I have just been to see a university group that teaches and researches prosthetics. They want a 3D-printed robotic prosthetic hand, a right hand of adult size, that stands on the bench while students write and test grip control. It must be printed, because students break things and the group wants to reprint them. We would build about 20 a year.

What they need:

- Fingers that bend at three joints each and close round odd-shaped objects. The thumb bends too, swings at least 80 degrees across the palm, and can meet the index fingertip.
- Palm no more than 85 mm wide without the thumb, and 30 mm thick without cables. No more than 270 mm tall as it stands.
- No more than 500 g complete, electronics included, cables aside.
- Open hand to fist in 3 s or less.
- 0.25 kg held on the pad of any finger or the thumb.
- A 20 N push backwards on any fingertip or the thumb tip, with the base held down, breaks nothing.
- It runs from their 6 V bench supplies, which have 4 mm sockets, on no more than 16 W even with everything stalled. Commands come from a computer by USB.
- A damaged finger comes off with hand tools while the others stay in place. Whatever wears must be cheap and easy to get.
- Dry indoor use, a few hours a day.

They have about 900 euros for each hand, so bought parts and material must stay under 400 euros.

We are a small printing workshop. Our filament printers have 200 mm beds and no heated chamber, and there is a bench lathe for small turned parts. One technician assembles everything, and there is no money for moulds.

# The design

**Fifteen joints on a small budget**

Four fingers with three joints, a thumb with two and the thumb's swing make 15 joints. A motor for each would give full control, but 15 drives won't fit the 400 euros, and a micro gearmotor 28 mm long with a 10 mm shaft doesn't fit inside a finger link of natural length. I give each digit one gearmotor that winds a line through all its joints, plus a servo for the swing: six drives. One line fixes only the sum of a digit's angles. When one link meets an object the others go on closing, which is the wrapping grip that the brief asks for.

The motors could stand in the base, which would slim the palm. Then five lines cross the wrist, and changing a finger means rethreading it. I put each motor directly below its own knuckle, so a finger, its motor and its line form one module.

The motor sets the palm's size. The gearbox is 12 mm wide and gets a 12.2 mm pocket. A 16.5 mm module leaves walls of 2.15 mm. At 19 mm pitch four modules measure 73.5 mm, or 74 mm over the bolt ends. In depth, a 3 mm back plate, a 15 mm motor holder and a 4.4 mm cover make 22.4 mm. Screw heads behind and stud ends in front bring that to 25.6 mm.

**What the line must pull**

The finger reaches 84 mm from knuckle to tip. Holding 0.25 kg there takes 2.45 N × 0.084 m = 0.21 N m at the knuckle.

I choose a 1000:1 micro gearmotor, rated at 0.16 N m, with a free speed of 31 rpm. On a spool with a 5 mm core the 0.5 mm line runs at 2.75 mm radius, so the pull is 0.16 / 0.00275 = 58 N. The line turns about 122 degrees round a greased steel pin on its way to the knuckle. With friction of 0.1 there and 5% lost in the spool's seat, about 45 N is left. On a 6.5 mm lever that gives 0.29 N m, which is enough.

The levers fall toward the tip, 6.5, 4.2 and 3.6 mm, so that a pad pressing on something doesn't roll off it. The last is the least that leaves 1.7 mm of plastic between the line's groove and the bolt hole. A fist takes up about 19 mm of line, and the spool winds 8.9 mm/s, so the hand closes in about 2 s.

For the line I weigh stiff braid against nylon monofilament. Braid gives a crisp grip, but nothing then cushions the gears, which bear 0.245 N m for a moment, or 89 N on the line. Nylon that breaks at 135 N and 25% stretch gives about 4.4 N/mm over some 120 mm, so it works as a spring in series. I estimate 72 N when a finger closes on something hard at full speed, still to be tested. The price is a soft grip, which needs 58 / 4.4 = 13 mm of winding, 1.5 to 2 s, to reach full force. Fishing line is also cheap to replace.

Orthodontic rubber bands on the back of each joint open the digits. They hook on from outside without tools.

**Links that survive a student**

The links are PETG. It prints without a heated chamber and is less brittle than PLA. They lie on their backs on the bed, so the layers run along the finger.

Each hinge is a 7.8 mm tongue in an 8.3 mm fork, on an M3x14 bolt with a nut. Ball bearings would run more freely, but 14 hinges would need 28 of them, for slow joints. Shoulders and tongue stand 0.6 mm clear of the fork's nose and floor. That is more than the bolt's play in its 3.3 mm hole, so the line's pull rests on steel.

A heel on the tongue stops the joint at straight. A 20 N push at the fingertip puts 1.67 N m on the knuckle. With the heel's middle 3.4 mm behind the bolt, that is 490 N on 25 mm², or 20 MPa on average. I count on 35 MPa for the print.

Of the hand's own pieces, only the spool and the control board aren't printed. Driven by the shaft's flat, a plastic bore would see about 43 MPa at the edge of the flat at rated torque. It is turned in aluminium, with a set screw on the flat.

**A thumb that meets the index finger**

With the index knuckle bent 47 degrees, its fingertip stands about 70 mm in front of the palm's middle. A straight thumb, swung across, reaches only 42 mm from its swing axis. I therefore let the thumb's base open 35 degrees behind straight. At 30 degrees back its tip is 69 mm out, at nearly the index tip's height.

The swing needs position control and little torque, so a metal-gear micro servo suits it. Hung on the servo's horn alone, the thumb would load the output shaft with the whole bending moment. A 3 mm steel pin about 32 mm above the horn shares it. For 20 N at the thumb tip the pin carries about 74 N and the horn 54 N. The pin sits in double shear, between the roof of the servo's housing and an ear above it.

**Palm, foot and wires**

A flat back plate would be easy to print but too limber. I use the gaps between the modules for ribs 2.3 mm thick and up to 15 mm deep. Two lead into a block on the servo housing and a spine to the wrist, the third into the wall at the heel. The cover closes the front on two spacers, and a small pad on each finger motor keeps it in its pocket.

The foot is a 98 mm disc with a waisted stem. A spigot locates the hand, and two M3 screws from below enter brass inserts in the wrist. Loose, so light a foot would tip at under 1 N on a fingertip. Four 4.5 mm holes round its edge therefore take 4 x 25 mm pan-head wood screws into the bench, or into a board clamped to it. The screws come with the hand, which must be fastened down before students use it. At 20 N on the middle fingertip the two front screws hold about 31 N each.

Electronics inside the hand would save cables, but the motors fill the palm. A 92 by 70 mm FR4 board lies behind it, with five driver modules and a USB controller in sockets, so a burnt module is simply pulled out. Each digit has one six-wire ribbon for motor and encoder, plugged in from the back. The thumb's hangs in a loop that pays out as it swings.

Five stalled motors at 1.6 A would take 8 A, or 48 W. The drivers therefore chop at 0.29 A, which also holds a stall to the rated torque. Then 5 × 0.29 + 1 for the servo + 0.15 for logic is 2.6 A, or 15.6 W.

**Building and mending**

Each digit is built on the bench: guide pin, links, bolts, bands, nuts, then the line and motor, with the knot at the fingertip last. Servo, thumb carrier and pivot pin go into the back plate. The four fingers are bolted on from behind, the thumb slides into its sleeve, and the cover closes the palm. To change a finger I pull its plug, undo the cover's two screws and the finger's two, and lift it out. The servo is slower to reach: foot, cover and index finger come off first.

**Against the brief**

- Palm: met, 74 mm wide of 85 and 25.6 mm thick of 30.
- Height: met, 240 mm of 270 with the fingers straight.
- Mass: about 425 g by estimate, to be weighed.
- Joints and swing: met. The thumb swings 90 degrees and its tip reaches the index finger's.
- Closing: met, about 2 s of 3 with nothing in the hand.
- 0.25 kg on a pad: to be tested. The knuckle torque suffices, 0.29 against 0.21 N m in a finger and 0.14 in the thumb. A dead weight still curls a finger's end joint first, as one line can't hold each joint separately. Where it settles must be worked out, and the end joint's band strengthened if the weight slides off.
- 20 N push: not met yet, then to be tested. The root of the index rib sees an estimated 30 MPa of 35, and the fingertip will give several millimetres. The wrist inserts see about 250 N each. The fork is only 1.35 mm thick under the knuckle bolt's head: 245 / (3 × 1.35) = 60 MPa, so it must be thicker. In a grip, 20 N at 50 mm from the knuckle pulls 1 / 0.0065 = 154 N, and the knot parts at about 100 N: the spool needs a slipping clutch, unless the university means only an open hand.
- Supply: banana plugs and USB met. 15.6 W of 16 at 6 V rests on an assumed 1 A for the servo; I must measure the stalled draw, and lower the drivers' limit if it's over.
- Finger exchange: met, four screws and a plug.
- Cost: not costed. Six drives instead of fifteen, printed pieces, plain hinges, fishing line and rubber bands serve it. Parts must be priced against the 400 euros before release.
- Size: met, 240 − 42 = 198 mm from wrist to fingertip; prints up to 101 mm fit the 200 mm beds.
- Wear: line and bands are cheap; gearmotor life at a few hours a day needs testing.

Other weak spots remain. A finger forced open from a fist may load its gears to an estimated 0.23 of their 0.245 N m, which the clutch would cap. Nylon creeps, so the controller finds each line's zero again at every start, from the motor's current. The latex ages. And a sideways 0.25 kg on the wide-open thumb asks 0.18 N m of a servo rated at 0.1, though the brief asks for that weight only on the pad.

design.py (build123d, millimetres) builds the pieces and their assembly, and ends with product, the parts list, where each made piece names the folder of its shop programs. Its other words: bodies: what moves as one, the first standing still; joins: how the copies of a body hold; joints: a tree, each at 0 in the pose drawn; stops: copies that meet at the end of a range; couples: gears, screws, belts and cables; springs: their two ends; cables: drawn only; order: each copy with the way it comes from, and how far; show: about six seconds of the product at work; yearly: how many are made in a year; spec: the ratings, loads, sizes and flows of such a product; drives: what moves each axis; tools: tool points with their payload. Part 1 of 2:

FILE: design.py
"""A printed tendon hand on its stand: four equal finger modules, a thumb module on a servo carrier, and the control board."""

from collections import namedtuple
from math import asin, atan2, cos, degrees, exp, hypot, pi, radians, remainder, sin, tan

from build123d import *


UP = (Align.CENTER, Align.CENTER, Align.MIN)
DOWN = (Align.CENTER, Align.CENTER, Align.MAX)

# ---------------------------------------------------------------- sizes
# M3 fasteners: ISO 4762 screws, ISO 4032 nuts
M3, M3_PITCH, M3_HEAD, M3_HEAD_H = 3, 0.5, 5.5, 3
NUT_AF, NUT_H = 5.5, 2.4
NUT_POCKET_AF, NUT_POCKET_H = 5.7, 2.5
CLEAR_D, PIVOT_D, HEAD_BORE_D = 3.4, 3.3, 6
WASHER_D, WASHER_T, INSERT_D, INSERT_L = 7, 0.5, 4, 6  # captive washer, brass heat-set insert
DOWEL_D, DOWEL_GRIP = 3, 0.02  # ISO 8734 dowel pins, and their press in a reamed hole
LEAD_IN = 0.4
FIT = 0.2  # between printed pieces that are pushed together

# Digits, each about its hinge: x along the bolt, z toward the tip, the palm side at -y
FINGER_W, EDGE_R = 16.5, 3.5
BASE_R, MID_R, END_R = 8, 7.5, 7  # half the thickness at each hinge; the backs lie in one plane
PROXIMAL_L, MIDDLE_L, DISTAL_L = 32, 22.5, 29
DISTAL_KNEE, DISTAL_CROOK = 17, 20
THUMB_PROXIMAL_L, THUMB_DISTAL_L = 28.5, 28
THUMB_KNEE = 6
TIP_T, THUMB_TIP_T, TIP_R = 11.5, 12, 4.2
THUMB_TIP_R = (3.7, 7)  # the thumb's tip is blunt at the nail and sweeps round into its pad
KNOT_BACK, KNOT_SINK = 1, 0.5
TONGUE_W, FORK_W, PULLEY_W, SLOT_W = 7.8, 8.3, 5, 2
HINGE_GAP = 0.6  # at a fork's nose and floor; wider than the pivot's play, so that the tendon's pull rests on the bolt
SHOULDER_GAP, SHOULDER_R, SHOULDER_WRAP = HINGE_GAP, 2.4, 4.5
FRONT_IN = 1.2  # the tongue's face, inside the hinge's radius
FLOOR_IN = FRONT_IN - HINGE_GAP  # the fork's floor, likewise
# The tendon wraps a pulley groove in each tongue and passes behind a round lip, which keeps it from bowing out.
# lever: the tendon's radius on that pulley. It falls toward the fingertip, so that a pad which presses on something doesn't roll off it,
# down to the least that leaves a wall of PULLEY_WALL between the groove and the pivot hole.
# lip_at: the lip's angle from the palm side toward the tip. opens: how far the stop lies behind straight.
TENDON_D, PULLEY_WALL = 0.5, 1.7
END_LEVER = PIVOT_D / 2 + PULLEY_WALL + TENDON_D / 2
Joint = namedtuple("Joint", "r lever lip_at opens wrap", defaults=(0, 0))
BASE, MIDDLE, END = Joint(BASE_R, 6.5, 45), Joint(MID_R, 4.2, 58), Joint(END_R, END_LEVER, 56)
THUMB_BASE, THUMB_END = Joint(BASE_R, 6.5, 45, opens=35, wrap=28), Joint(MID_R, END_LEVER, 64, wrap=10)
LIP_R, THROAT, FLARE = 4, 1.4, 1.2  # the tunnel behind the lip widens toward the next fork
EYE_D, EYE_L, KNOT_D = 1.2, 3, 3  # the narrow eye that stops the knot
PAD_W, PAD_DEPTH, PAD_RIM, PAD_BAR, PAD_TIP = 8.3, 1.3, 1.2, 3, 3.5
HINGE_SCREW_L, HINGE_HEAD_IN = 14, 2.75
# Return bands and their notches on the back of each joint
BAND_T, BAND_SINK = 1, 1.45
POST_W, POST_DROP, LIP, LIP_T = 3, 8.5, 0.7, 0.9
NOTCH_DEPTH, NOTCH_LANE, HEEL_LANE = 2.2, 1.8, 1.3

# Motor holder, below the knuckle
HOLDER_NECK, HOLDER_L, HOLDER_STEP = 14, 62, 1
MOTOR_Y, MOTOR_Z = -3.5, -28.5  # middle of the gearbox's front face
THUMB_DROP = 4  # the thumb's drive and screws sit this much lower in its holder
MOUNT_Z, MOUNT_WALL, MOUNT_SCREW_L = (-32.7, -47.7), 2, 8
SPOOL_ROOM_D, SPOOL_ROOM_L, SPOOL_SEAT_L = 10.8, 11, 2.8
GUIDE_Y, GUIDE_L, GUIDE_HOLE_L, GUIDE_WINDOW, TUNNEL_D = 5, 12, 13.5, (0.5, 3.5), 2.4  # the tendon's steel guide pin and its way to the fork
TIE_Z, TIE_W, TIE_T, TIE_SEAT = -8, 2.5, 1, 0.2

# Micro metal gearmotor, 10 x 12 with a 3 mm D shaft, and what it carries
MOTOR_W, MOTOR_T, GEARBOX_L, MOTOR_L = 12, 10, 12.5, 28  # the terminals stand out behind this length
SHAFT_D, SHAFT_FLAT, SHAFT_L = 3, 2.5, 10
REAR_D, REAR_L, GEAR_RATIO = 1, 4.5, 986
GEARBOX_SHELF, LAY_SHAFT, ARMATURE_D, ARMATURE_L, TERMINAL_X = 7.6, (3.3, 2.3), 7, 11, 4.6
SPOOL_CORE, SPOOL_D, JOURNAL_D, SPOOL_BORE, SPOOL_EDGE = 5, 10, 4.6, 3.02, 0.3
SPOOL_CHEEK, WIND_L, HUB_L, JOURNAL_L, SPOOL_LIFT = 1, 2.4, 4.6, 4.4, 1
HUB_TOP = SPOOL_CHEEK + WIND_L + HUB_L
SPOOL_L, GRUB_Z, GRUB_L = HUB_TOP + JOURNAL_L, HUB_TOP - HUB_L / 2, 3
SPOOL_EYE_D, SPOOL_EYE_R, WIND_PITCH, DEAD_TURNS = 1, 3.7, 0.52, 1
WIND_R, WIND_Z = (SPOOL_CORE + TENDON_D) / 2, SPOOL_LIFT + SPOOL_CHEEK + 0.55 * WIND_L  # two turns fit below: a digit's travel and the line's stretch
ENCODER_W, ENCODER_H, ENCODER_T = 11.6, 12, 1
MAGNET_D, MAGNET_T, MAGNET_GAP, TAIL_OUT = 7.7, 2, 1, 0.5
WAYS, SMALL_PITCH, SMALL_PIN, CONTACT_GRIP = 6, 2, 0.5, 0.02
SOCKET_L, PLUG_L, PLUG_T = 4.3, 6, 2.4
TAIL_Y, TAIL_L, TAIL_HOLE_D = MOTOR_T / 2 + 1, 1.1, 0.8  # the socket's bent tails go through the encoder board beside the can
SOCKET_Y, SOCKET_Z = MOTOR_Y + TAIL_Y + TAIL_L, MOTOR_Z - MOTOR_L + SMALL_PITCH / 2
PLUG_SLOT, PLUG_KEY = (13, 3.4), (1.6, 1.2)

# Palm
PITCH, PALM_T = 19, 22.4
PALM_W = 3 * PITCH + FINGER_W
FRONT, BACK = -PALM_T / 2, PALM_T / 2
PLATE_T, COVER_T, WALL = 3, 2, 2.5
SEAT_Y = BACK - PLATE_T
MODULE_Y = SEAT_Y - BASE_R
RIM_Y = MODULE_Y - BASE_R + HOLDER_STEP
RIB_HEIGHTS, COVER_RIB_W = (15, 15, 12), 2  # both lie in the gaps between the holders
RIB_STARTS, COVER_RIB_STARTS = (88, 72, 51), (93.5, 82, 61)  # from the index side
SPINE_W = 8
GUSSET_W, GUSSET_H = 4.5, HOLDER_L + SOCKET_Z + PLUG_SLOT[1] / 2  # at the index rib's root; a finger holder's wall ends short by that height
MIDDLE_TOP = 142
FINGERS = {"index": (1.5 * PITCH, MIDDLE_TOP - 8), "middle": (0.5 * PITCH, MIDDLE_TOP),
           "ring": (-0.5 * PITCH, MIDDLE_TOP - 10), "little": (-1.5 * PITCH, MIDDLE_TOP - 24)}  # x, and the cover's edge
HEEL_Z, HEEL_R = 49.3, 12
CUTOUT_X, CUTOUT_Z, CUTOUT_R, INDEX_CORNER_R = 12.4, 83.8, 3, 4
WRIST_W, WRIST_R, WRIST_END, WRIST_STEP = 43, 8, 15.7, 45.3
WRIST_SPLIT = FRONT + WRIST_R
WRIST_WEB_X = 26  # where the web behind the servo's horn meets the plate
SPACERS, SPACER_BOSS_D, SPACER_ROOM_D = ((17.3, 88.8), (-25.9, 60.4)), 10, 7
SPACER_L, SPACER_STUD, SPACER_UNDERCUT, SPACER_TAPPED = 12, 6, 0.75, 6
COVER_SCREW_L = 10  # an M3x12 would bottom in the stock spacer
SPACER_Y = FRONT + SPACER_STUD - FIT
MOTOR_PAD = (6, 6)
LEAD_HOLE_AT, LEAD_HOLE = (-13, 57.5), (4, 9)  # passes the servo's plug

# Stand
DISC_D, DISC_H, NECK_D, NECK_Z, FLARE_R, STAND_H = 98, 10, 44, 31, 20, 41.6
SPIGOT, SPIGOT_Y, FIX_X, FIX_Y, FIX_GRIP = (6, 5, 3), 5.5, 8, 3, 7.6  # how the hand is fixed
BENCH_AT, BENCH_HOLE_D, BENCH_HEAD_D, BENCH_GRIP = 28.3, 4.5, 9, 6  # four 4 mm pan-head wood screws hold the foot to the bench
BRIDGE_STEP = 0.4  # two layers

# Thumb servo, shaft down
SWING_X, SWING_Y = 22, -2
SERVO_L, SERVO_W, SERVO_H, SERVO_AX, SERVO_BASE = 22.3, 11.8, 22, 5.3, 75.5
SERVO_EAR_Z, SERVO_EAR_T, SERVO_EARS, SERVO_HOLES = 17.2, 2, 30.5, 27
COLLAR_H, SPLINE_D, SPLINE_H, SERVO_LEAD_Z = 2, 4.8, 2.5, 3
SERVO_MID = SWING_X + SERVO_AX - SERVO_L / 2
HOUSING_L, HOUSING_TOP, HOUSING_R, HOUSING_GAP = 31.6, 79.1, 5, 6
HORN_HUB_D, HORN_END_D, HORN_REACH, HORN_T, HORN_FLOOR = 7.2, 4.6, 8, 1.5, 1
HORN_Z = SERVO_BASE - SERVO_H - COLLAR_H - SPLINE_H - HORN_FLOOR
TAPPING_D, TAPPING_PILOT, EAR_SCREW_L, HORN_SCREW_L = 2.2, 1.7, 6.5, 6.5
CENTRE_SCREW_L, CENTRE_SINK = 6, 1

# Thumb carrier, about the swing axis
THUMB_X, THUMB_Z, THUMB_LEAN = 34, 112.8, 8.5
THUMB_Y = FRONT + COVER_T + FINGER_W / 2 - SWING_Y
CARRIER_FRONT, CARRIER_BACK = FRONT - SWING_Y, THUMB_Y + FINGER_W / 2 + COVER_T + FIT
CARRIER_IN, CARRIER_LOW, CARRIER_WALL, CARRIER_CORNER_R = 11.2, 45.7, 2.2, 4
ENCODER_ROOM = (3.5, 3.6)  # a well in the carrier's floor for board, tails and magnet: its edge, and its depth
SCREW_PAD = 0.4  # under the heads of the thumb module's screws, whose tips must stay off the motor
WEB_Z, WEB_X, WEB_DROP, WEB_R, WEB_BLUNT = 72.5, 15, 33, 6, 38.5
ARM_TOP, ARM_R, ARM_FLAT = 49.9, 6, 3
LUG_W, LUG_T, LUG_GAP, LUG_X, NECK_ROOT = 9, 3.7, 0.3, 15, 2
LUG_TOP = HOUSING_TOP + LUG_GAP + LUG_T
# The lug's pin slides into reamed holes in the housing's roof and in an ear above the lug, and stands 1.7 out of the ear to be pulled by
PIVOT_L, PIVOT_FIT, PIVOT_WAY, EAR_D, EAR_T = 12, 0.1, 5, 8, 2.4
EAR_TOP = LUG_TOP + LUG_GAP + EAR_T
PIVOT_RELIEF = SERVO_BASE + PIVOT_L + LUG_GAP - (FINGERS["index"][1] + HOLDER_NECK - HOLDER_L)  # how far a finger holder's side wall ends short, above that pin

# Control board, about its middle; the cable sockets line its front edge
BOARD_AT, BOARD_TURN = (20.6, 111), -16
BOARD_L, BOARD_W, BOARD_T = 92, 70, 1.6
FOOT_D, FOOT_H, FOOT_X, FOOT_Y = 8, 2.5, (-36, 36), (-25, 30)  # keep the soldered leads off the table
GRID, PIN, PIN_HOLE, PIN_TAIL, PIN_DEPTH = 2.54, 0.64, 1, 3, 4
HEADER_H, BAR_H, CONTACT_WINDOW = 5.7, 2.5, 1
CHANNEL_X = {name: (2 - k) * 7 * GRID for k, name in enumerate(("thumb", *FINGERS))}
HEADER_Y, DRIVER_Y = -30.5, -16
DRIVER_WAYS, DRIVER_ROWS, CONTROLLER_WAYS, CONTROLLER_ROWS = 7, 5 * GRID, 14, 6 * GRID
CONTROLLER_AT, SERVO_HEADER_AT, TERMINAL_AT = (10, 16), (-8, 3), (-40.5, 20)
TERMINAL_PITCH, TERMINAL_HOLE, TERMINAL_SIZE, TERMINAL_WIRE_Z = 5.08, 1.3, (9.8, 10.2, 13.8), 4
SERVO_PLUG, SERVO_PIN_L = (2.6, 7.9, 14), 6  # three-way JR servo plug
SUPPLY_D, WIRE_D, SERVO_WIRE_D = 3, 1, 1.1
BANANA_SIZE, BANANA_PIN_D, BANANA_PIN_L = (22, 13, 11), 4, 18

# Ranges in degrees from the stops: what each hinge can do, and where the bands' pull shares the tendon's travel with nothing in the hand.
# The thumb opens behind straight, so that its tip meets the index finger's; it reaches the palm after some 55 degrees.
FINGER_RANGE, FINGER_FIST = (90, 90, 80), (90, 72, 36)
THUMB_RANGE, THUMB_FIST, SWING_RANGE = (95, 80), (95, 33), 90
CURL = {"index": 7, "middle": 6.5, "ring": 9, "little": 12, "thumb": 6.5}
SWING = 16


# ---------------------------------------------------------------- features that several pieces share
def across(y):
    """A sketch plane seen from the palm side, at depth y; it extrudes toward -y."""
    return Plane.XZ.offset(-y)


def corners(sketch, *points):
    return [sketch.vertices().sort_by_distance((*p, 0))[0] for p in points]


def block(xs, ys, zs, mode=Mode.ADD):
    with Locations((sum(xs) / 2, sum(ys) / 2, sum(zs) / 2)):
        Box(abs(xs[1] - xs[0]), abs(ys[1] - ys[0]), abs(zs[1] - zs[0]), mode=mode)


def bore(at, way, d, depth, lead=LEAD_IN):
    """A hole with a chamfered mouth."""
    with Locations(Plane(at, z_dir=way)):
        Cylinder(d / 2, depth, align=UP, mode=Mode.SUBTRACT)
        if lead:
            Cone(d / 2 + lead, d / 2, lead, align=UP, mode=Mode.SUBTRACT)


def nut_pocket(at, way, corner, depth=NUT_POCKET_H):
    """A hexagonal pocket for an ISO 4032 M3 nut, with a lead-in."""
    plane = Plane(at, x_dir=corner, z_dir=way)
    with BuildSketch(plane) as hexagon:
        RegularPolygon(NUT_POCKET_AF / 2, 6, major_radius=False)
    extrude(hexagon.sketch, depth, mode=Mode.SUBTRACT)
    with BuildSketch(plane) as mouth:
        RegularPolygon(NUT_POCKET_AF / 2 + 0.3, 6, major_radius=False)
    extrude(mouth.sketch, 0.3, taper=45, mode=Mode.SUBTRACT)


def rounded_blank(part, profile):
    """A digit's side profile at full width, with both side faces rounded off."""
    extrude(profile, FINGER_W / 2, both=True)
    sides = part.faces().filter_by(Plane.YZ)
    fillet(sides.edges(), EDGE_R)


def turned(y, z, angle):
    """(y, z) of a point after a hinge has closed by that angle."""
    a = radians(angle)
    return y * cos(a) - z * sin(a), y * sin(a) + z * cos(a)


def heading(a, b):
    """The angle from +z toward +y of a taut line between two rounds (y, z, radius); it passes behind one whose radius is negative."""
    return atan2(b[0] - a[0], b[1] - a[1]) + asin((a[2] - b[2]) / hypot(b[0] - a[0], b[1] - a[1]))


def touch(round_, angle):
    """Where a line with that heading lies on a round."""
    y, z, radius = round_
    return y - radius * cos(angle), z + radius * sin(angle)


def lip_round(joint):
    return *turned(TENDON_D / 2 - joint.lever - THROAT - LIP_R, 0, -joint.lip_at), -LIP_R - TENDON_D / 2


def guide_round(drop):
    """The steel pin that turns the tendon from the spool toward the knuckle."""
    radius = (DOWEL_D + TENDON_D) / 2
    return GUIDE_Y, MOTOR_Z - drop + WIND_Z + radius, -radius


def tendon_slot(joint, end, angle, flare):
    """The pulley groove, the throat behind the lip, and the tunnel that runs on to end with that heading."""
    r, groove, lip = joint.r, joint.lever - TENDON_D / 2, Vector(lip_round(joint)[:2])
    back, throat, brow = Vector(cos(angle), -sin(angle)), lip.normalized() * groove, lip - (0, LIP_R)
    with BuildSketch(Plane.YZ) as slot:
        with BuildLine():
            Polyline(brow, (-2 * r, brow.Y), (-2 * r, -r), (0, -r), (0, -groove))
            ThreePointArc((0, -groove), (-groove, 0), throat)
            RadiusArc(throat, lip + back * (LIP_R + THROAT), -LIP_R - THROAT)
            Polyline(lip + back * (LIP_R + THROAT), end + back * (THROAT - TENDON_D / 2), end - back * (TENDON_D / 2 + flare), lip + back * LIP_R)
            RadiusArc(lip + back * LIP_R, brow, LIP_R)
        make_face()
    extrude(slot.sketch, SLOT_W / 2, both=True, mode=Mode.SUBTRACT)


def tongue(joint):
    """The inner end of a phalanx: shoulders, tongue with its pulley, stop heel with the band's hook, and pivot hole."""
    r, wrap, opens = joint.r, joint.wrap, joint.opens
    shoulder, drum, floor, face = r + SHOULDER_GAP, r - NOTCH_DEPTH, r - FLOOR_IN, FRONT_IN - r
    half, root, step = FINGER_W / 2 + 0.1, shoulder + 0.5, POST_W / 2 + NOTCH_LANE
    block((-half, half), (-2 * r, 2 * r), (-2 * r, SHOULDER_WRAP), Mode.SUBTRACT)
    with BuildSketch(Plane.XZ.rotated((wrap, 0, 0))) as room:
        with BuildLine():
            Polyline((half, shoulder + SHOULDER_R), (half, 0), (-half, 0), (-half, shoulder + SHOULDER_R))
            RadiusArc((-half, shoulder + SHOULDER_R), (SHOULDER_R - half, shoulder), -SHOULDER_R)
            Line((SHOULDER_R - half, shoulder), (half - SHOULDER_R, shoulder))
            RadiusArc((half - SHOULDER_R, shoulder), (half, shoulder + SHOULDER_R), -SHOULDER_R)
        make_face()
    extrude(room.sketch, 2 * r, dir=(0, *turned(-1, 0, wrap)), mode=Mode.SUBTRACT)
    revolve(room.sketch, Axis((0, 0, 0), (-1, 0, 0)), 90 + wrap, mode=Mode.SUBTRACT)
    notch = [turned(y, z, opens) for y, z in ((drum, 0), (drum, step), (r, step))]
    if opens:  # the band's notch reaches into the back of the phalanx
        with BuildSketch(Plane.YZ) as back:
            Polygon(notch[0], (2 * r, 0), turned(2 * r, step, opens), notch[1], align=None)
        extrude(back.sketch, TONGUE_W / 2, both=True, mode=Mode.SUBTRACT)
    with BuildSketch(Plane.YZ) as blade:
        Circle(drum)
        Polygon((face, 0), (0, 0), *notch, (notch[-1][0], root), (face, root), align=None)
    extrude(blade.sketch, TONGUE_W / 2, both=True)
    with BuildSketch(Plane.YZ) as pulley:
        Polygon((0, 0), (-r, 0), (-r, -drum - r / 2), (0, 0.2 - drum), align=None)
        Circle(-face, mode=Mode.INTERSECT)
    extrude(pulley.sketch, PULLEY_W / 2, both=True)
    with BuildPart(mode=Mode.PRIVATE) as stop:
        with BuildSketch(Plane.YZ) as heel:  # rests on the fork's floor when the joint is open
            Polygon((1, 0), (1, -floor), (drum, -floor), (r, -floor / 2), (r, 0), align=None)
        extrude(heel.sketch, POST_W / 2, both=True)
        for side in (1, -1):  # two more heels, outside the band's strands
            extrude(Pos(side * TONGUE_W / 2, 0, 0) * heel.sketch, (TONGUE_W - POST_W) / 2 - HEEL_LANE, dir=(-side, 0, 0))
        band_post(r, 0, 1)
    add(stop.part, rotation=(opens, 0, 0))
    for side in (1, -1):
        bore((side * TONGUE_W / 2, 0, 0), (-side, 0, 0), PIVOT_D, TONGUE_W / 2, 0.3)


def band_post(back, z, way):
    """The round end of a post on a digit's back, with the lip that keeps the band on."""
    with BuildSketch(across(back)) as post:
        with Locations((0, z)):
            Circle(POST_W / 2)
    extrude(post.sketch, NOTCH_DEPTH + 0.5)
    with BuildSketch(across(back)) as lip:
        with Locations((0, z + way * LIP / 2)):
            SlotCenterToCenter(LIP, POST_W, rotation=90)
    extrude(lip.sketch, LIP_T)


def fork(r, y, z):
    """The outer end of a piece: band notch, slot, and the seats of an M3x14 screw and its nut."""
    back, floor, post = y + r, z - r + FLOOR_IN, z - POST_DROP
    with BuildSketch(across(back)) as notch:
        with Locations((0, (post + z) / 2)):
            SlotCenterToCenter(POST_DROP, POST_W + 2 * NOTCH_LANE, rotation=90)
        with Locations((0, (post + z) / 2)):
            Rectangle(POST_W, POST_DROP, mode=Mode.SUBTRACT)
    extrude(notch.sketch, NOTCH_DEPTH, mode=Mode.SUBTRACT)
    band_post(back, post, -1)
    block((-FORK_W / 2, FORK_W / 2), (y - 2 * r, y + 2 * r), (floor, z + 2 * r), Mode.SUBTRACT)
    bore((-FINGER_W / 2, y, z), (1, 0, 0), PIVOT_D, FINGER_W, 0)
    bore((-FINGER_W / 2, y, z), (1, 0, 0), HEAD_BORE_D, HINGE_HEAD_IN, 0.3)
    nut_pocket((FINGER_W / 2, y, z), (-1, 0, 0), (0, 1, 0))


def pad_recess(*face):
    """The shallow recess for a grip pad, along these (y, z) points of the palm side."""
    with BuildSketch(Plane.YZ) as recess:
        Polygon(*[(y + PAD_DEPTH, z) for y, z in face], *[(y - 2, z) for y, z in reversed(face)], align=None)
    extrude(recess.sketch, PAD_W / 2, both=True, mode=Mode.SUBTRACT)


def phalanx(length, inner, outer):
    """A link with a tongue at one end and a fork at the other."""
    r0, r1 = inner.r, outer.r
    y = r0 - r1
    taper = 2 * atan2(y, length)
    root = (-r0 * cos(taper), r0 * sin(taper))
    with BuildPart() as link:
        with BuildSketch(Plane.YZ, mode=Mode.PRIVATE) as profile:
            with BuildLine():
                Line((r0, 0), (r0, length))
                nose = JernArc((r0, length), (0, 1), r1, 180 - degrees(taper))
                Line(nose @ 1, root)
                ThreePointArc(root, (0, -r0), (r0, 0))
            make_face()
        rounded_blank(link, profile.sketch)
        tongue(inner)
        fork(r1, y, length)
        floor = length - r1 + FLOOR_IN
        pad_recess(*[(2 * y * z / length - r0, z) for z in (r0 + SHOULDER_GAP + PAD_RIM, floor - PAD_BAR)])
        pulley = (y, length, outer.lever)
        angle = heading(lip_round(inner), pulley)
        tendon_slot(inner, Vector(touch(pulley, angle)), angle, FLARE)
    return link.part


def tip_point(length, knee, crook, along=0, back=0):
    """(y, z) of a point on a crooked fingertip, measured from the middle of its end face."""
    a, run = radians(crook), length - knee + along
    return back * cos(a) - run * sin(a), knee + run * cos(a) + back * sin(a)


def fingertip(length, joint, knee, crook, thickness, nail_r=TIP_R, pad_r=TIP_R):
    """A distal phalanx, which may be crooked toward the palm; the tendon's knot sits in its end."""
    r = joint.r
    tip_back, tip_front = (tip_point(length, knee, crook, 0, side * thickness / 2) for side in (1, -1))
    knee_back, knee_front = (r, knee), (-r, knee)
    with BuildPart() as tip:
        with BuildSketch(Plane.YZ, mode=Mode.PRIVATE) as profile:
            Polygon((-r, -r), (r, -r), knee_back, tip_back, tip_front, knee_front, align=None)
            fillet(corners(profile, (-r, -r), (r, -r)), TIP_R)
            fillet(corners(profile, tip_back), nail_r)
            fillet(corners(profile, tip_front), pad_r)
            fillet(corners(profile, knee_back, knee_front), r)
        rounded_blank(tip, profile.sketch)
        tongue(joint)
        start = r + SHOULDER_GAP + PAD_RIM
        end = Vector(tip_front) + (Vector(knee_front) - Vector(tip_front)).normalized() * PAD_TIP
        pad_recess(*([(-r, start), knee_front] if knee > start else [(-r, start)]), (end.X, end.Y))
        mouth, knot = (Vector(tip_point(length, knee, crook, along, KNOT_BACK)) for along in (0, -KNOT_SINK))
        angle = heading(lip_round(joint), (knot.X, knot.Y, 0))
        run = Vector(sin(angle), cos(angle))
        eye = knot - run * (EYE_L + 1)
        tendon_slot(joint, eye + run, angle, THROAT - TENDON_D / 2 - TENDON_D)
        bore((0, eye.X, eye.Y), (0, run.X, run.Y), EYE_D, 2 * EYE_L, 0)
        bore((0, mouth.X, mouth.Y), (0, sin(radians(crook)), -cos(radians(crook))), KNOT_D, KNOT_SINK, 0)
    return tip.part


def guide_run(drop):
    """Where the tendon leaves the guide pin and where it crosses the fork's floor; it drifts from the spool's side to the middle."""
    pin, floor = guide_round(drop), FLOOR_IN - BASE_R
    angle = heading(pin, (0, 0, BASE.lever))
    y, z = touch(pin, angle)
    return Vector(0.6 * WIND_R, y, z), Vector(0.1 * WIND_R, y + (floor - z) * tan(angle), floor)


def holder(thumb):
    """A knuckle fork on a trough for spool, gearmotor and encoder, which opens toward the palm."""
    drop = THUMB_DROP if thumb else 0
    front, floor, half = MOTOR_Z - drop, MOTOR_Y + (MOTOR_T + FIT) / 2, (MOTOR_W + FIT) / 2
    with BuildPart() as part:
        with BuildSketch(Plane.YZ, mode=Mode.PRIVATE) as profile:
            with Locations((0, -HOLDER_NECK)):
                SlotCenterToCenter(2 * HOLDER_NECK, 2 * BASE_R, rotation=90)
        rounded_blank(part, profile.sketch)
        split(bisect_by=Plane.XY.offset(-HOLDER_NECK))
        with BuildSketch(Plane.XY.offset(-HOLDER_NECK)) as trough:
            with Locations((0, HOLDER_STEP / 2)):
                Rectangle(FINGER_W, 2 * BASE_R - HOLDER_STEP)
            chamfer(trough.vertices(), LEAD_IN)
        extrude(amount=HOLDER_NECK - HOLDER_L)
        if thumb:
            with BuildSketch(Plane.XY.offset(TIE_Z)):
                Rectangle(2 * FINGER_W, 2 * FINGER_W)
                RectangleRounded(FINGER_W - 2 * TIE_SEAT, 2 * BASE_R - 2 * TIE_SEAT, EDGE_R - TIE_SEAT, mode=Mode.SUBTRACT)
            extrude(amount=TIE_W / 2 + 0.1, both=True, mode=Mode.SUBTRACT)
        else:  # beside the index finger, the corners of the cover's spacer turn in this scallop, and the wall ends above the thumb's pivot pin
            x, top = FINGERS["index"]
            bore((SPACERS[0][0] - x, BASE_R, SPACERS[0][1] - top - HOLDER_NECK), (0, -1, 0), SPACER_ROOM_D, 2 * BASE_R, 0)
            block((-FINGER_W / 2, 0), (-BASE_R, BASE_R), (-HOLDER_L, PIVOT_RELIEF - HOLDER_L), Mode.SUBTRACT)
            block((0, FINGER_W / 2), (-BASE_R, BASE_R), (-HOLDER_L, GUSSET_H - HOLDER_L), Mode.SUBTRACT)  # the other wall ends above the plate's gusset
        fork(BASE_R, 0, 0)
        # The round seats of spool and can leave ledges that locate the gearbox both ways
        block((-half, half), (-BASE_R, floor), (front - GEARBOX_L - FIT, front), Mode.SUBTRACT)
        # The spool's journal runs in the narrow seat, whose floor takes the tendon's pull with the gearbox's bush
        for d, length in ((SPOOL_ROOM_D, SPOOL_ROOM_L), (JOURNAL_D + FIT, SPOOL_ROOM_L + SPOOL_SEAT_L)):
            with BuildSketch(Plane.XY.offset(front)):
                with Locations((0, MOTOR_Y)):
                    Circle(d / 2)
                    Rectangle(d, BASE_R, align=(Align.CENTER, Align.MAX))
            extrude(amount=length, mode=Mode.SUBTRACT)
        with BuildSketch(Plane.XY.offset(front + SPOOL_ROOM_L)):
            with Locations((0, HOLDER_STEP - BASE_R)):
                Trapezoid(JOURNAL_D + FIT + 2 * LEAD_IN, 2 * LEAD_IN, 45, align=(Align.CENTER, Align.MIN))
        extrude(amount=SPOOL_SEAT_L, mode=Mode.SUBTRACT)
        with BuildSketch(Plane.XY.offset(front)):
            with Locations((0, MOTOR_Y)):
                Circle(half)
                Rectangle(2 * MOTOR_W, MOTOR_T + FIT, mode=Mode.INTERSECT)
                Rectangle(2 * half, BASE_R, align=(Align.CENTER, Align.MAX))
        extrude(amount=-MOTOR_L, mode=Mode.SUBTRACT)
        block((-PLUG_SLOT[0] / 2, PLUG_SLOT[0] / 2), (-BASE_R, BASE_R), (-HOLDER_L, SOCKET_Z - drop + PLUG_SLOT[1] / 2), Mode.SUBTRACT)
        with BuildSketch(across(HOLDER_STEP - BASE_R)):
            with Locations((0, front - MOTOR_L / 2)):
                Rectangle(2 * half + 2 * LEAD_IN, MOTOR_L + 2 * LEAD_IN)
        extrude(amount=-LEAD_IN, taper=45, mode=Mode.SUBTRACT)
        for z in MOUNT_Z:
            nut_pocket((0, floor, z - drop), (0, 1, 0), (0, 0, 1), BASE_R - MOUNT_WALL - floor)
            bore((0, BASE_R, z - drop), (0, -1, 0), CLEAR_D, MOUNT_WALL)
        # The tendon comes out through a window in the back, round the guide pin, and runs straight on without touching its tunnel
        block(GUIDE_WINDOW, (MOTOR_Y, BASE_R), (front + WIND_Z - 1.5, front + SPOOL_ROOM_L), Mode.SUBTRACT)
        start, end = guide_run(drop)
        run = (end - start).normalized()
        bore(end + run * TUNNEL_D, -run, TUNNEL_D, (end - start).length - 1, 0)
        bore((FINGER_W / 2, *guide_round(drop)[:2]), (-1, 0, 0), DOWEL_D - DOWEL_GRIP, GUIDE_HOLE_L, 0.3)
    return part.part


def palm_outline(y, servo_side):
    """Stepped finger edge, heel and wrist; servo_side runs from the wrist's step up to the cut-out's top."""
    (_, index), (middle_x, middle), (ring_x, ring), (_, little) = FINGERS.values()
    left, right = -PALM_W / 2, PALM_W / 2
    steps = [(right, index), (middle_x + PITCH / 2, index), (middle_x + PITCH / 2, middle), (middle_x - PITCH / 2, middle),
             (middle_x - PITCH / 2, ring), (ring_x - PITCH / 2, ring), (ring_x - PITCH / 2, little), (left, little)]
    with BuildSketch(across(y)) as outline:
        Polygon((left, HEEL_Z), (-WRIST_W / 2, HEEL_Z), (-WRIST_W / 2, STAND_H), (WRIST_END, STAND_H), (WRIST_END, WRIST_STEP),
                (CUTOUT_X, WRIST_STEP), *servo_side, (right, CUTOUT_Z), *steps, align=None)
        fillet(corners(outline, (left, HEEL_Z)), HEEL_R)
        fillet(corners(outline, (right, CUTOUT_Z)), INDEX_CORNER_R)
        fillet(corners(outline, (WRIST_END, WRIST_STEP)), WALL)
        fillet(corners(outline, *servo_side[:2]), CUTOUT_R)
        fillet(corners(outline, *steps), 0.6)
    return outline.sketch


def round_wrist():
    """Gives the wrist the rounded plan of the stand's block."""
    with BuildSketch(Plane.XY.offset(STAND_H)) as waste:
        with Locations((-WRIST_W / 2, 0)):
            Rectangle(2 * WRIST_R, 2 * PALM_T)
        RectangleRounded(WRIST_W, PALM_T, WRIST_R, mode=Mode.SUBTRACT)
    extrude(waste.sketch, HEEL_Z - STAND_H, mode=Mode.SUBTRACT)


def heel_room(y, top, right):
    """The room inside the heel's wall."""
    left, low = WALL - PALM_W / 2, HEEL_Z + WALL
    with BuildSketch(across(y)) as room:
        Polygon((left, low), (0, low), (0, HEEL_Z), (right, HEEL_Z), (right, top), (left, top), align=None)
        fillet(corners(room, (left, low)), HEEL_R - WALL)
    return room.sketch


def rib_lines(starts):
    """x, start and end of the rib in each gap between two fingers, and the y at which the plate's rib ends."""
    seats = list(FINGERS.values())
    return [((x0 + x1) / 2, low, min(top0, top1) - WALL, SEAT_Y - height) for (x0, top0), (x1, top1), low, height in zip(seats, seats[1:], starts, RIB_HEIGHTS)]


def on_thumb(y, z):
    """(x, z) in the carrier of a point in the thumb module's side view."""
    a = radians(THUMB_LEAN)
    return THUMB_X + y * cos(a) + z * sin(a), THUMB_Z - y * sin(a) + z * cos(a)


THUMB_SEAT = Pos(THUMB_X, THUMB_Y, THUMB_Z) * Rot(0, THUMB_LEAN, 0) * Rot(0, 0, -90)


def horn_outline(z, play=0.0):
    with BuildSketch(Plane.XY.offset(z)) as outline:
        Circle(HORN_HUB_D / 2 + play)
        with Locations((HORN_REACH / 2, 0)):
            SlotCenterToCenter(HORN_REACH, HORN_END_D + 2 * play)
    return outline.sketch


# ---------------------------------------------------------------- printed pieces
def make_proximal():
    return phalanx(PROXIMAL_L, BASE, MIDDLE)


def make_middle():
    return phalanx(MIDDLE_L, MIDDLE, END)


def make_distal():
    return fingertip(DISTAL_L, END, DISTAL_KNEE, DISTAL_CROOK, TIP_T)


def make_thumb_proximal():
    return phalanx(THUMB_PROXIMAL_L, THUMB_BASE, THUMB_END)


def make_thumb_distal():
    return fingertip(THUMB_DISTAL_L, THUMB_END, THUMB_KNEE, 0, THUMB_TIP_T, *THUMB_TIP_R)


def make_finger_holder():
    return holder(thumb=False)


def make_thumb_holder():
    return holder(thumb=True)


def make_stand():
    neck, seat = NECK_D / 2, WASHER_D + 0.5
    with BuildPart() as stand:
        with BuildSketch(Plane.XZ) as profile:
            Polygon((0, 0), (DISC_D / 2, 0), (DISC_D / 2, DISC_H), (neck, DISC_H), (neck, NECK_Z), (0, NECK_Z), align=None)
            fillet(corners(profile, (neck, DISC_H)), FLARE_R)
            chamfer(corners(profile, (DISC_D / 2, 0)), LEAD_IN)
        revolve(axis=Axis.Z)
        with BuildSketch(Plane.XY.offset(NECK_Z)):
            RectangleRounded(WRIST_W, PALM_T, WRIST_R)
        extrude(amount=STAND_H - NECK_Z)
        with Locations((0, SPIGOT_Y, STAND_H)):
            Box(*SPIGOT, align=UP)
        chamfer(stand.edges().group_by(Axis.Z)[-1], 0.6)
        for x in (-BENCH_AT, BENCH_AT):
            for y in (-BENCH_AT, BENCH_AT):
                bore((x, y, BENCH_GRIP), (0, 0, 1), BENCH_HEAD_D, FLARE_R, 0)  # the head's seat, open upward through the flare
                bore((x, y, 0), (0, 0, 1), BENCH_HOLE_D, BENCH_GRIP)
        for x in (-FIX_X, FIX_X):
            bore((x, FIX_Y, 0), (0, 0, 1), seat, STAND_H - FIX_GRIP)
            bore((x, FIX_Y, STAND_H), (0, 0, -1), CLEAR_D, FIX_GRIP)
            # A slot, then a square, let the printer bridge the washer's seat
            with BuildSketch(Plane.XY.offset(STAND_H - FIX_GRIP)):
                with Locations((x, FIX_Y)):
                    Circle(seat / 2)
                    Rectangle(CLEAR_D + 0.1, 2 * seat, mode=Mode.INTERSECT)
            extrude(amount=BRIDGE_STEP, mode=Mode.SUBTRACT)
            with Locations((x, FIX_Y, STAND_H - FIX_GRIP)):
                Box(CLEAR_D + 0.1, CLEAR_D + 0.1, 2 * BRIDGE_STEP, align=UP, mode=Mode.SUBTRACT)
    return stand.part


def make_back_plate():
    left, right = SERVO_MID - HOUSING_L / 2, SERVO_MID + HOUSING_L / 2
    ears, face = SERVO_BASE - SERVO_EAR_Z, SWING_Y - SERVO_W / 2
    under_servo, ear = SERVO_BASE - SERVO_H, LUG_TOP + LUG_GAP
    servo_side = [(CUTOUT_X, under_servo), (right, under_servo), (right, CUTOUT_Z)]
    wall_top = FINGERS["little"][1] + HOLDER_NECK - HOLDER_L - FIT
    with BuildPart() as plate:
        extrude(palm_outline(BACK, servo_side), BACK - RIM_Y)
        with BuildSketch(across(BACK)):
            Polygon((0, WRIST_STEP - WALL), (WRIST_END, WRIST_STEP - WALL), (WRIST_WEB_X, under_servo), (0, HOUSING_TOP), align=None)
        extrude(amount=PLATE_T)
        chamfer(plate.faces().sort_by(Axis.Y)[-1].edges(), LEAD_IN)
        # Heel wall and wrist stand on the plate; the cover brings the front of the wrist
        block((-PALM_W, PALM_W), (FRONT, SEAT_Y), (wall_top, 2 * MIDDLE_TOP), Mode.SUBTRACT)
        extrude(heel_room(SEAT_Y, wall_top, PALM_W), PALM_T, mode=Mode.SUBTRACT)
        block((-WRIST_W / 2, PALM_W), (FRONT, WRIST_SPLIT), (STAND_H, HEEL_Z), Mode.SUBTRACT)
        round_wrist()
        # Ribs between the finger seats carry their bending to a block on the servo housing, and a spine takes it down to the wrist
        for x, low, high, y in rib_lines(RIB_STARTS):
            block((x - (PITCH - FINGER_W) / 2, x + (PITCH - FINGER_W) / 2), (y, SEAT_Y), (low, high))
        block((-SPINE_W, left), (RIM_Y, SEAT_Y), (HEEL_Z, HOUSING_TOP))
        block((-SPINE_W, PITCH + (PITCH - FINGER_W) / 2), (RIM_Y, SEAT_Y), (HOUSING_TOP, MIDDLE_TOP + HOLDER_NECK - HOLDER_L))
        block((left, CUTOUT_X), (SWING_Y + (SERVO_W + FIT) / 2, SEAT_Y), (HEEL_Z, ears))
        # The carrier's lug turns between the housing's roof and an ear, which the cover hides
        block((CUTOUT_X, PALM_W), (FRONT, SWING_Y + LUG_W / 2 + LUG_GAP), (HOUSING_TOP, ear), Mode.SUBTRACT)
        block((CUTOUT_X, SWING_X + EAR_D), (SWING_Y + LUG_W / 2 + LUG_GAP, SEAT_Y), (HOUSING_TOP - HOUSING_R, EAR_TOP))
        with BuildSketch(Plane.XY.offset(ear)) as plan:
            Polygon((CUTOUT_X, SWING_Y - EAR_D / 2), (SWING_X + EAR_D / 2, SWING_Y - EAR_D / 2), (SWING_X + EAR_D / 2, SEAT_Y), (CUTOUT_X, SEAT_Y), align=None)
            fillet(corners(plan, (SWING_X + EAR_D / 2, SWING_Y - EAR_D / 2)), EAR_D / 2)
        extrude(amount=EAR_T)
        with BuildSketch(across(SEAT_Y)):
            with Locations(*SPACERS):
                Circle(SPACER_BOSS_D / 2)
        extrude(amount=SEAT_Y - SPACER_Y - SPACER_L)
        bore((SPACERS[0][0], RIM_Y, SPACERS[0][1]), (0, 1, 0), SPACER_ROOM_D, SPACER_Y + SPACER_L - RIM_Y)
        for x, top in FINGERS.values():
            knuckle = top + HOLDER_NECK
            block((x - (FINGER_W + FIT) / 2, x + (FINGER_W + FIT) / 2), (FRONT, SEAT_Y), (knuckle - HOLDER_L - FIT, knuckle), Mode.SUBTRACT)
            block((x - PLUG_SLOT[0] / 2, x + PLUG_SLOT[0] / 2), (SEAT_Y, BACK), (knuckle + SOCKET_Z - PLUG_SLOT[1] / 2, knuckle + SOCKET_Z + PLUG_SLOT[1] / 2), Mode.SUBTRACT)
            block((x - PLUG_KEY[0] / 2 - FIT, x + PLUG_KEY[0] / 2 + FIT), (SEAT_Y, BACK), (knuckle + SOCKET_Z, knuckle + SOCKET_Z + PLUG_T / 2 + PLUG_KEY[1] + FIT), Mode.SUBTRACT)
            for z in MOUNT_Z:
                bore((x, BACK, knuckle + z), (0, -1, 0), CLEAR_D, PLATE_T)
        # The heel wall runs on under the little finger holder's short side
        block((-PALM_W / 2, FINGERS["little"][0] - PLUG_SLOT[0] / 2), (RIM_Y, SEAT_Y), (wall_top, wall_top + PIVOT_RELIEF))
        # A gusset leads the index rib round the spacer's room into the block, and a corner wall shuts the side under the index holder
        (index_x, index_end), (middle_x, middle_end) = ((x, top + HOLDER_NECK - HOLDER_L - FIT) for x, top in (FINGERS["index"], FINGERS["middle"]))
        rib, inside, outside = middle_x + (FINGER_W + FIT) / 2, index_x + PLUG_SLOT[0] / 2, PALM_W / 2
        with BuildSketch(across(SEAT_Y)) as braces:
            Polygon((rib - GUSSET_W, middle_end), (rib, middle_end), (rib, middle_end + GUSSET_H), align=None)
            Polygon((SWING_X + EAR_D, CUTOUT_Z), (outside, CUTOUT_Z), (outside, index_end + GUSSET_H), (inside, index_end + GUSSET_H),
                    (inside, index_end), (SWING_X + EAR_D, index_end), align=None)
            fillet(corners(braces, (outside, CUTOUT_Z)), INDEX_CORNER_R)
            fillet(corners(braces, (inside, index_end)), INDEX_CORNER_R / 2)
        extrude(amount=SEAT_Y - RIM_Y)
        for x, z in SPACERS:
            bore((x, BACK, z), (0, -1, 0), CLEAR_D, PALM_T)
        # Servo housing: open toward the palm, with a gap for the lead
        with BuildSketch(across(SEAT_Y)) as housing:
            Polygon((left, ears), (right, ears), (right, HOUSING_TOP), (left, HOUSING_TOP), align=None)
            fillet(corners(housing, (right, HOUSING_TOP)), HOUSING_R)
        extrude(amount=SEAT_Y - face)
        with BuildSketch(Plane.XY.offset(ears)) as corner:
            with Locations((right, face)):
                Rectangle(2 * CUTOUT_R, 2 * CUTOUT_R)
            with Locations((right - CUTOUT_R, face + CUTOUT_R)):
                Circle(CUTOUT_R, mode=Mode.SUBTRACT)
        extrude(amount=HOUSING_TOP - ears, mode=Mode.SUBTRACT)
        block((SERVO_MID - (SERVO_L + FIT) / 2, SERVO_MID + (SERVO_L + FIT) / 2), (FRONT, SWING_Y + (SERVO_W + FIT) / 2), (ears, SERVO_BASE + 0.1), Mode.SUBTRACT)
        block((SWING_X, right), (FRONT, SWING_Y + 2), (SERVO_BASE - HOUSING_GAP, SERVO_BASE - 0.5), Mode.SUBTRACT)
        for side in (-1, 1):
            bore((SERVO_MID + side * SERVO_HOLES / 2, SWING_Y, ears), (0, 0, 1), TAPPING_PILOT, EAR_SCREW_L, 0.3)
        # The pivot pin comes straight down past the index rib; the servo below it and the index holder above keep it in.
        # With cover and index finger off it is drawn out by its end, which frees carrier and servo
        bore((SWING_X, SWING_Y, EAR_TOP), (0, 0, 1), PIVOT_WAY, MIDDLE_TOP - ear, 0)
        for z in (EAR_TOP, HOUSING_TOP):
            bore((SWING_X, SWING_Y, z), (0, 0, -1), DOWEL_D + PIVOT_FIT, HOUSING_TOP - SERVO_BASE, 0.3)
        bore((SERVO_MID - SERVO_HOLES / 2, SWING_Y, STAND_H), (0, 0, 1), HEAD_BORE_D, ears - STAND_H - SERVO_EAR_T, 0)  # lets the driver through
        with BuildSketch(across(BACK)):
            with Locations(LEAD_HOLE_AT):
                RectangleRounded(*LEAD_HOLE, 1)
        extrude(amount=PLATE_T, mode=Mode.SUBTRACT)
        chamfer(plate.edges(Select.LAST).filter_by(Plane.XZ), LEAD_IN)
        # Socket for the stand's spigot, and holes for two M3 heat-set inserts
        with Locations((0, SPIGOT_Y, STAND_H)):
            Box(SPIGOT[0] + FIT, SPIGOT[1] + FIT, SPIGOT[2] + 0.4, align=UP, mode=Mode.SUBTRACT)
        for x in (-FIX_X, FIX_X):
            bore((x, FIX_Y, STAND_H), (0, 0, 1), INSERT_D, INSERT_L + 1, 0.3)
    return plate.part


def make_palm_cover():
    inner = FRONT + COVER_T
    with BuildPart() as cover:
        extrude(palm_outline(RIM_Y, [(CUTOUT_X, CUTOUT_Z)]), RIM_Y - FRONT)
        chamfer(cover.faces().sort_by(Axis.Y)[0].edges(), LEAD_IN)
        block((-WRIST_W / 2, CUTOUT_X), (RIM_Y, WRIST_SPLIT), (STAND_H, HEEL_Z))
        with BuildSketch(across(WRIST_SPLIT)) as step:
            Polygon((CUTOUT_X, STAND_H), (WRIST_END, STAND_H), (WRIST_END, WRIST_STEP), (CUTOUT_X, WRIST_STEP), align=None)
            fillet(corners(step, (WRIST_END, WRIST_STEP)), WALL)
        extrude(amount=WRIST_SPLIT - RIM_Y)
        round_wrist()
        # Hollow behind, inside a rim that lies on the holders and the heel wall
        extrude(heel_room(RIM_Y, CUTOUT_Z + WALL, PALM_W / 2 - INDEX_CORNER_R), RIM_Y - inner, mode=Mode.SUBTRACT)
        for x, top in FINGERS.values():
            edge = PALM_W / 2 - (FINGER_W - PLUG_SLOT[0]) / 2
            block((max(x - PITCH / 2, -edge), min(x + PITCH / 2, edge)), (inner, RIM_Y), (min(CUTOUT_Z, top + HOLDER_NECK - HOLDER_L), top - WALL), Mode.SUBTRACT)
        for x, top in FINGERS.values():  # a pad on each motor keeps it in its pocket
            rear = top + HOLDER_NECK + MOTOR_Z - MOTOR_L + 1
            block((x - MOTOR_PAD[0] / 2, x + MOTOR_PAD[0] / 2), (inner, MODULE_Y + MOTOR_Y - MOTOR_T / 2), (rear, rear + MOTOR_PAD[1]))
        for x, low, high, y in rib_lines(COVER_RIB_STARTS):
            block((x - COVER_RIB_W / 2, x + COVER_RIB_W / 2), (inner, y), (low, high))
        for x, z in SPACERS:
            with Locations(Plane((x, inner, z), z_dir=(0, 1, 0))):
                Cylinder(SPACER_BOSS_D / 2 - 0.5, RIM_Y - inner, align=UP)
                Cylinder(NUT_AF / 2, SPACER_Y - inner, align=UP)
            bore((x, SPACER_Y, z), (0, -1, 0), CLEAR_D, SPACER_Y - FRONT, 0.3)
            nut_pocket((x, FRONT, z), (0, 1, 0), (1, 0, 0))
    return cover.part

def make_thumb_carrier():
    outer, inner = BASE_R + CARRIER_WALL, HOLDER_STEP - BASE_R
    a = radians(THUMB_LEAN)
    heel = on_thumb(outer, (CARRIER_LOW - THUMB_Z + outer * sin(a)) / cos(a))
    top = -HOLDER_NECK - FIT
    with BuildPart() as carrier:
        with BuildSketch(across(CARRIER_BACK)) as profile:
            Polygon((CARRIER_IN, CARRIER_LOW), heel, on_thumb(outer, top), on_thumb(inner, top), on_thumb(inner, -WEB_DROP), (WEB_X, WEB_Z), (CARRIER_IN, WEB_Z), align=None)
            fillet(corners(profile, heel), CARRIER_CORNER_R)
            fillet(corners(profile, on_thumb(outer, top), on_thumb(inner, top)), 1)
            fillet(corners(profile, on_thumb(inner, -WEB_DROP)), WEB_R)
        extrude(amount=CARRIER_BACK - CARRIER_FRONT)
        with BuildSketch(Plane.XY.offset(CARRIER_LOW)) as arm:
            Polygon((CARRIER_IN, CARRIER_FRONT), (CARRIER_IN, ARM_R), (-ARM_R, ARM_R), (-ARM_R, -ARM_R / 2), (ARM_FLAT - 3, CARRIER_FRONT), align=None)
            fillet(corners(arm, (-ARM_R, ARM_R), (-ARM_R, -ARM_R / 2), (ARM_FLAT - 3, CARRIER_FRONT)), ARM_R - 0.5)
        extrude(amount=ARM_TOP - CARRIER_LOW)
        with BuildSketch(across(CARRIER_BACK)) as lug:
            Polygon((CARRIER_IN, WEB_Z), (LUG_X + NECK_ROOT, WEB_Z), (LUG_X + NECK_ROOT, WEB_Z + NECK_ROOT), (LUG_X, WEB_Z + 2 * NECK_ROOT), (LUG_X, LUG_TOP),
                    (0, LUG_TOP), (0, LUG_TOP - LUG_T), (CARRIER_IN, LUG_TOP - LUG_T), align=None)
            fillet(corners(lug, (LUG_X, LUG_TOP), (LUG_X, WEB_Z + 2 * NECK_ROOT)), 3)
            fillet(corners(lug, (CARRIER_IN, LUG_TOP - LUG_T)), 1)
        extrude(amount=CARRIER_BACK + LUG_W / 2)
        # Behind the lug the neck runs on as a gusset to the carrier's back
        block((-1, CARRIER_IN), (LUG_W / 2, CARRIER_BACK), (WEB_Z, LUG_TOP), Mode.SUBTRACT)
        with BuildSketch(Plane.YZ.offset(CARRIER_IN)):
            Polygon((LUG_W / 2, LUG_TOP), (CARRIER_BACK, WEB_Z + 2 * NECK_ROOT), (CARRIER_BACK, LUG_TOP), align=None)
        extrude(amount=LUG_X + NECK_ROOT - CARRIER_IN, mode=Mode.SUBTRACT)
        with Locations((0, 0, LUG_TOP)):
            Cylinder(LUG_W / 2, LUG_T, align=DOWN)
        bore((0, 0, LUG_TOP), (0, 0, -1), DOWEL_D + FIT, LUG_T, 0.3)
        # The horn's pocket is open at the hub, so that the carrier slides on from the side
        extrude(horn_outline(HORN_Z, FIT / 2), ARM_TOP - HORN_Z, mode=Mode.SUBTRACT)
        block((-ARM_R, 0), (-(HORN_HUB_D + FIT) / 2, (HORN_HUB_D + FIT) / 2), (HORN_Z, ARM_TOP), Mode.SUBTRACT)
        bore((0, 0, CARRIER_LOW), (0, 0, 1), 4.6, CENTRE_SINK)  # the M2 centre screw clamps arm and horn to the spline
        bore((0, 0, CARRIER_LOW), (0, 0, 1), 2.4, HORN_Z - CARRIER_LOW, 0)
        bore((HORN_REACH, 0, CARRIER_LOW), (0, 0, 1), TAPPING_D + 0.2, HORN_Z - CARRIER_LOW, 0)
        # The module slides down into a closed sleeve and stands on its floor; the sleeve's inner wall keeps the motor in
        seat, width, motor = Plane(THUMB_SEAT), FINGER_W + FIT, MOTOR_Y - MOTOR_T / 2 - FIT / 2
        with BuildSketch(seat.offset(top)):
            Rectangle(width + 2 * LEAD_IN, 2 * (BASE_R + LEAD_IN))
        extrude(amount=-2 * LEAD_IN, taper=45, mode=Mode.SUBTRACT)
        with BuildSketch(seat.offset(-WEB_BLUNT)):
            with Locations((0, motor)):
                Rectangle(width, 2 * CARRIER_WALL)
        extrude(amount=WEB_BLUNT, mode=Mode.SUBTRACT)  # a blunt end on the web, where it would run out too thin to print
        with Locations(THUMB_SEAT):
            with Locations((0, motor, -HOLDER_L)):
                Box(width, BASE_R - motor, HOLDER_L, align=(Align.CENTER, Align.MIN, Align.MIN), mode=Mode.SUBTRACT)
                Box(PLUG_SLOT[0], ENCODER_ROOM[0] - motor, ENCODER_ROOM[1], align=(Align.CENTER, Align.MIN, Align.MAX), mode=Mode.SUBTRACT)
            with Locations((0, outer, SOCKET_Z - THUMB_DROP)):
                Box(PLUG_SLOT[0], 2 * CARRIER_WALL, PLUG_SLOT[1], mode=Mode.SUBTRACT)
                Box(PLUG_KEY[0] + 2 * FIT, 2 * CARRIER_WALL, PLUG_T / 2 + PLUG_KEY[1] + FIT, align=UP, mode=Mode.SUBTRACT)
        for z in MOUNT_Z:
            x, height = on_thumb(outer + SCREW_PAD, z - THUMB_DROP)
            with Locations(Plane((x, THUMB_Y, height), z_dir=(-cos(a), 0, sin(a)))):
                Cone(HEAD_BORE_D / 2, HEAD_BORE_D / 2 + 2 * SCREW_PAD, 2 * SCREW_PAD, align=UP)
            bore((x, THUMB_Y, height), (-cos(a), 0, sin(a)), CLEAR_D, CARRIER_WALL + SCREW_PAD + 0.1, 0.3)
    return carrier.part


# ---------------------------------------------------------------- turned piece
def make_spool():
    """Cheek, core, hub and journal, for the 3 mm D shaft of a micro metal gearmotor; a set screw on the shaft's flat drives it."""
    hole, core, rim, journal, hub = SPOOL_BORE / 2, SPOOL_CORE / 2, SPOOL_D / 2, JOURNAL_D / 2, SPOOL_CHEEK + WIND_L
    with BuildPart() as spool:
        with BuildSketch(Plane.XZ) as section:
            Polygon((hole, 0), (rim, 0), (rim, SPOOL_CHEEK), (core, SPOOL_CHEEK), (core, hub), (rim, hub), (rim, HUB_TOP),
                    (journal, HUB_TOP), (journal, SPOOL_L), (hole, SPOOL_L), align=None)
            chamfer(corners(section, (hole, 0), (rim, 0), (rim, HUB_TOP), (journal, SPOOL_L)), SPOOL_EDGE)
        revolve(axis=Axis.Z)
        bore((0, rim, GRUB_Z), (0, -1, 0), M3, SPOOL_D, 0)
        bore((-SPOOL_EYE_R, 0, HUB_TOP), (0, 0, -1), SPOOL_EYE_D, HUB_L, 0)
    return spool.part


# ---------------------------------------------------------------- control board
def row(ways, pitch=GRID):
    return [(k - (ways - 1) / 2) * pitch for k in range(ways)]


DRIVER_STRIPS = [(x + side * DRIVER_ROWS / 2, DRIVER_Y) for x in CHANNEL_X.values() for side in (-1, 1)]
CONTROLLER_STRIPS = [(CONTROLLER_AT[0] + side * CONTROLLER_ROWS / 2, CONTROLLER_AT[1]) for side in (-1, 1)]


def make_control_board():
    pins = [(x + u, HEADER_Y) for x in CHANNEL_X.values() for u in row(WAYS)]
    pins += [(x, y + v) for x, y in DRIVER_STRIPS for v in row(DRIVER_WAYS)]
    pins += [(x, y + v) for x, y in CONTROLLER_STRIPS for v in row(CONTROLLER_WAYS)]
    pins += [(SERVO_HEADER_AT[0], SERVO_HEADER_AT[1] + v) for v in row(3)]
    with BuildPart() as board:
        with BuildSketch():
            Rectangle(BOARD_L, BOARD_W)
            with Locations(*pins):
                Circle(PIN_HOLE / 2, mode=Mode.SUBTRACT)
            with Locations(*[(TERMINAL_AT[0], TERMINAL_AT[1] + v) for v in row(2, TERMINAL_PITCH)]):
                Circle(TERMINAL_HOLE / 2, mode=Mode.SUBTRACT)
        extrude(amount=BOARD_T)
    return board.part


# ---------------------------------------------------------------- bought pieces
def make_cap_screw(length):
    with BuildPart() as screw:
        Cylinder(M3_HEAD / 2, M3_HEAD_H, align=UP)
        chamfer(screw.edges().group_by(Axis.Z)[-1], 0.3)
        Cylinder(M3 / 2, length, align=DOWN)
        chamfer(screw.edges().group_by(Axis.Z)[0], 0.35)
        with BuildSketch(Plane.XY.offset(M3_HEAD_H)):
            RegularPolygon(2.5 / 2, 6, major_radius=False)
        extrude(amount=-1.65, mode=Mode.SUBTRACT)
    return screw.part


def make_pan_screw(d, length, head, head_h, point):
    with BuildPart() as screw:
        with BuildSketch(Plane.XZ) as section:
            Polygon((0, -length), (d / 2 - point / 2, -length), (d / 2, point - length), (d / 2, 0), (head / 2, 0), (head / 2, head_h), (0, head_h), align=None)
            fillet(corners(section, (head / 2, head_h)), head_h / 2)
        revolve(axis=Axis.Z)
        with Locations((0, 0, head_h)):
            Box(d, 0.5, 1, align=DOWN, mode=Mode.SUBTRACT)
            Box(0.5, d, 1, align=DOWN, mode=Mode.SUBTRACT)
    return screw.part


def hexagon_bar(length, turn=0):
    with BuildPart() as bar:
        Cylinder(0.59 * NUT_AF, length, align=UP)
        chamfer(bar.edges().filter_by(GeomType.CIRCLE), 0.08 * NUT_AF)
        with BuildSketch():
            RegularPolygon(NUT_AF / 2, 6, major_radius=False, rotation=turn)
        extrude(amount=length, mode=Mode.INTERSECT)
    return bar.part


def make_nut():
    with BuildPart() as nut:
        add(hexagon_bar(NUT_H))
        Cylinder(M3 / 2, NUT_H, align=UP, mode=Mode.SUBTRACT)
    return nut.part


def make_insert():
    with BuildPart() as insert:
        Cylinder(INSERT_D / 2, INSERT_L, align=DOWN)
        Cylinder(M3 / 2, INSERT_L, align=DOWN, mode=Mode.SUBTRACT)
    return insert.part


def make_stand_screw():
    """An M3 x 14 cap screw with its captive washer, whose face lies on z = 0."""
    with BuildPart() as screw:
        Cylinder(WASHER_D / 2, WASHER_T, align=UP)
        with Locations((0, 0, WASHER_T)):
            add(make_cap_screw(HINGE_SCREW_L))
    return screw.part


def make_set_screw():
    with BuildPart() as screw:
        Cylinder(M3 / 2, GRUB_L, align=DOWN)
        chamfer(screw.edges().group_by(Axis.Z)[0], 0.35)
        with BuildSketch():
            RegularPolygon(1.5 / 2, 6, major_radius=False)
        extrude(amount=-1.2, mode=Mode.SUBTRACT)
    return screw.part


def make_dowel(length):
    """Its lead lies on z = 0."""
    with BuildPart() as pin:
        Cylinder(DOWEL_D / 2, length, align=UP)
        chamfer(pin.edges().group_by(Axis.Z)[0], 0.15)
        fillet(pin.edges().group_by(Axis.Z)[-1], 0.25)
    return pin.part


def make_spacer():
    with BuildPart() as spacer:
        add(hexagon_bar(SPACER_L, 30))
        bore((0, 0, SPACER_L), (0, 0, -1), M3, SPACER_TAPPED, 0)
        Cylinder(M3 / 2 - 0.65 * M3_PITCH, SPACER_UNDERCUT, align=DOWN)
        with Locations((0, 0, -SPACER_UNDERCUT)):
            Cylinder(M3 / 2, SPACER_STUD - SPACER_UNDERCUT, align=DOWN)
        chamfer(spacer.edges().group_by(Axis.Z)[0], 0.6 * M3_PITCH)
    return spacer.part


def make_gearbox():
    """Brass plates and posts; the front face lies on z = 0."""
    with BuildPart() as gearbox:
        with Locations((0, 0, 0), (0, 0, -GEARBOX_SHELF), (0, 0, 1 - GEARBOX_L)):
            Box(MOTOR_W, MOTOR_T, 1, align=DOWN)
        with Locations(*[(side * (MOTOR_W / 2 - 1.2), side * (1.2 - MOTOR_T / 2), 0) for side in (-1, 1)]):
            Cylinder(1, GEARBOX_L, align=DOWN)
        Cylinder(2, 0.7, align=UP)
        bore((0, 0, 1), (0, 0, -1), SHAFT_D + 0.06, 2, 0)
        bore((0, 0, 0), (0, 0, -1), 2.06, GEARBOX_L, 0)
        for side in (-1, 1):
            bore((side * LAY_SHAFT[0], side * LAY_SHAFT[1], 0), (0, 0, -1), 1, GEARBOX_L, 0)
    return gearbox.part


def spur(diameter, teeth, z, width):
    with BuildSketch(Plane.XY.offset(z)) as wheel:
        Circle(diameter / 2 - 0.4)
        with PolarLocations(diameter / 2 - 0.3, teeth):
            Rectangle(0.6, diameter * 1.2 / teeth)
    extrude(wheel.sketch, -width)


def make_gear_cluster():
    """The wheels on one lay shaft of the open gearbox, as one piece."""
    with BuildPart() as cluster:
        Cylinder(0.5, GEARBOX_L, align=DOWN)
        for z in (-4.2, -5.9, -9.8):
            spur(5.2, 14, z, 1.4)
    return cluster.part
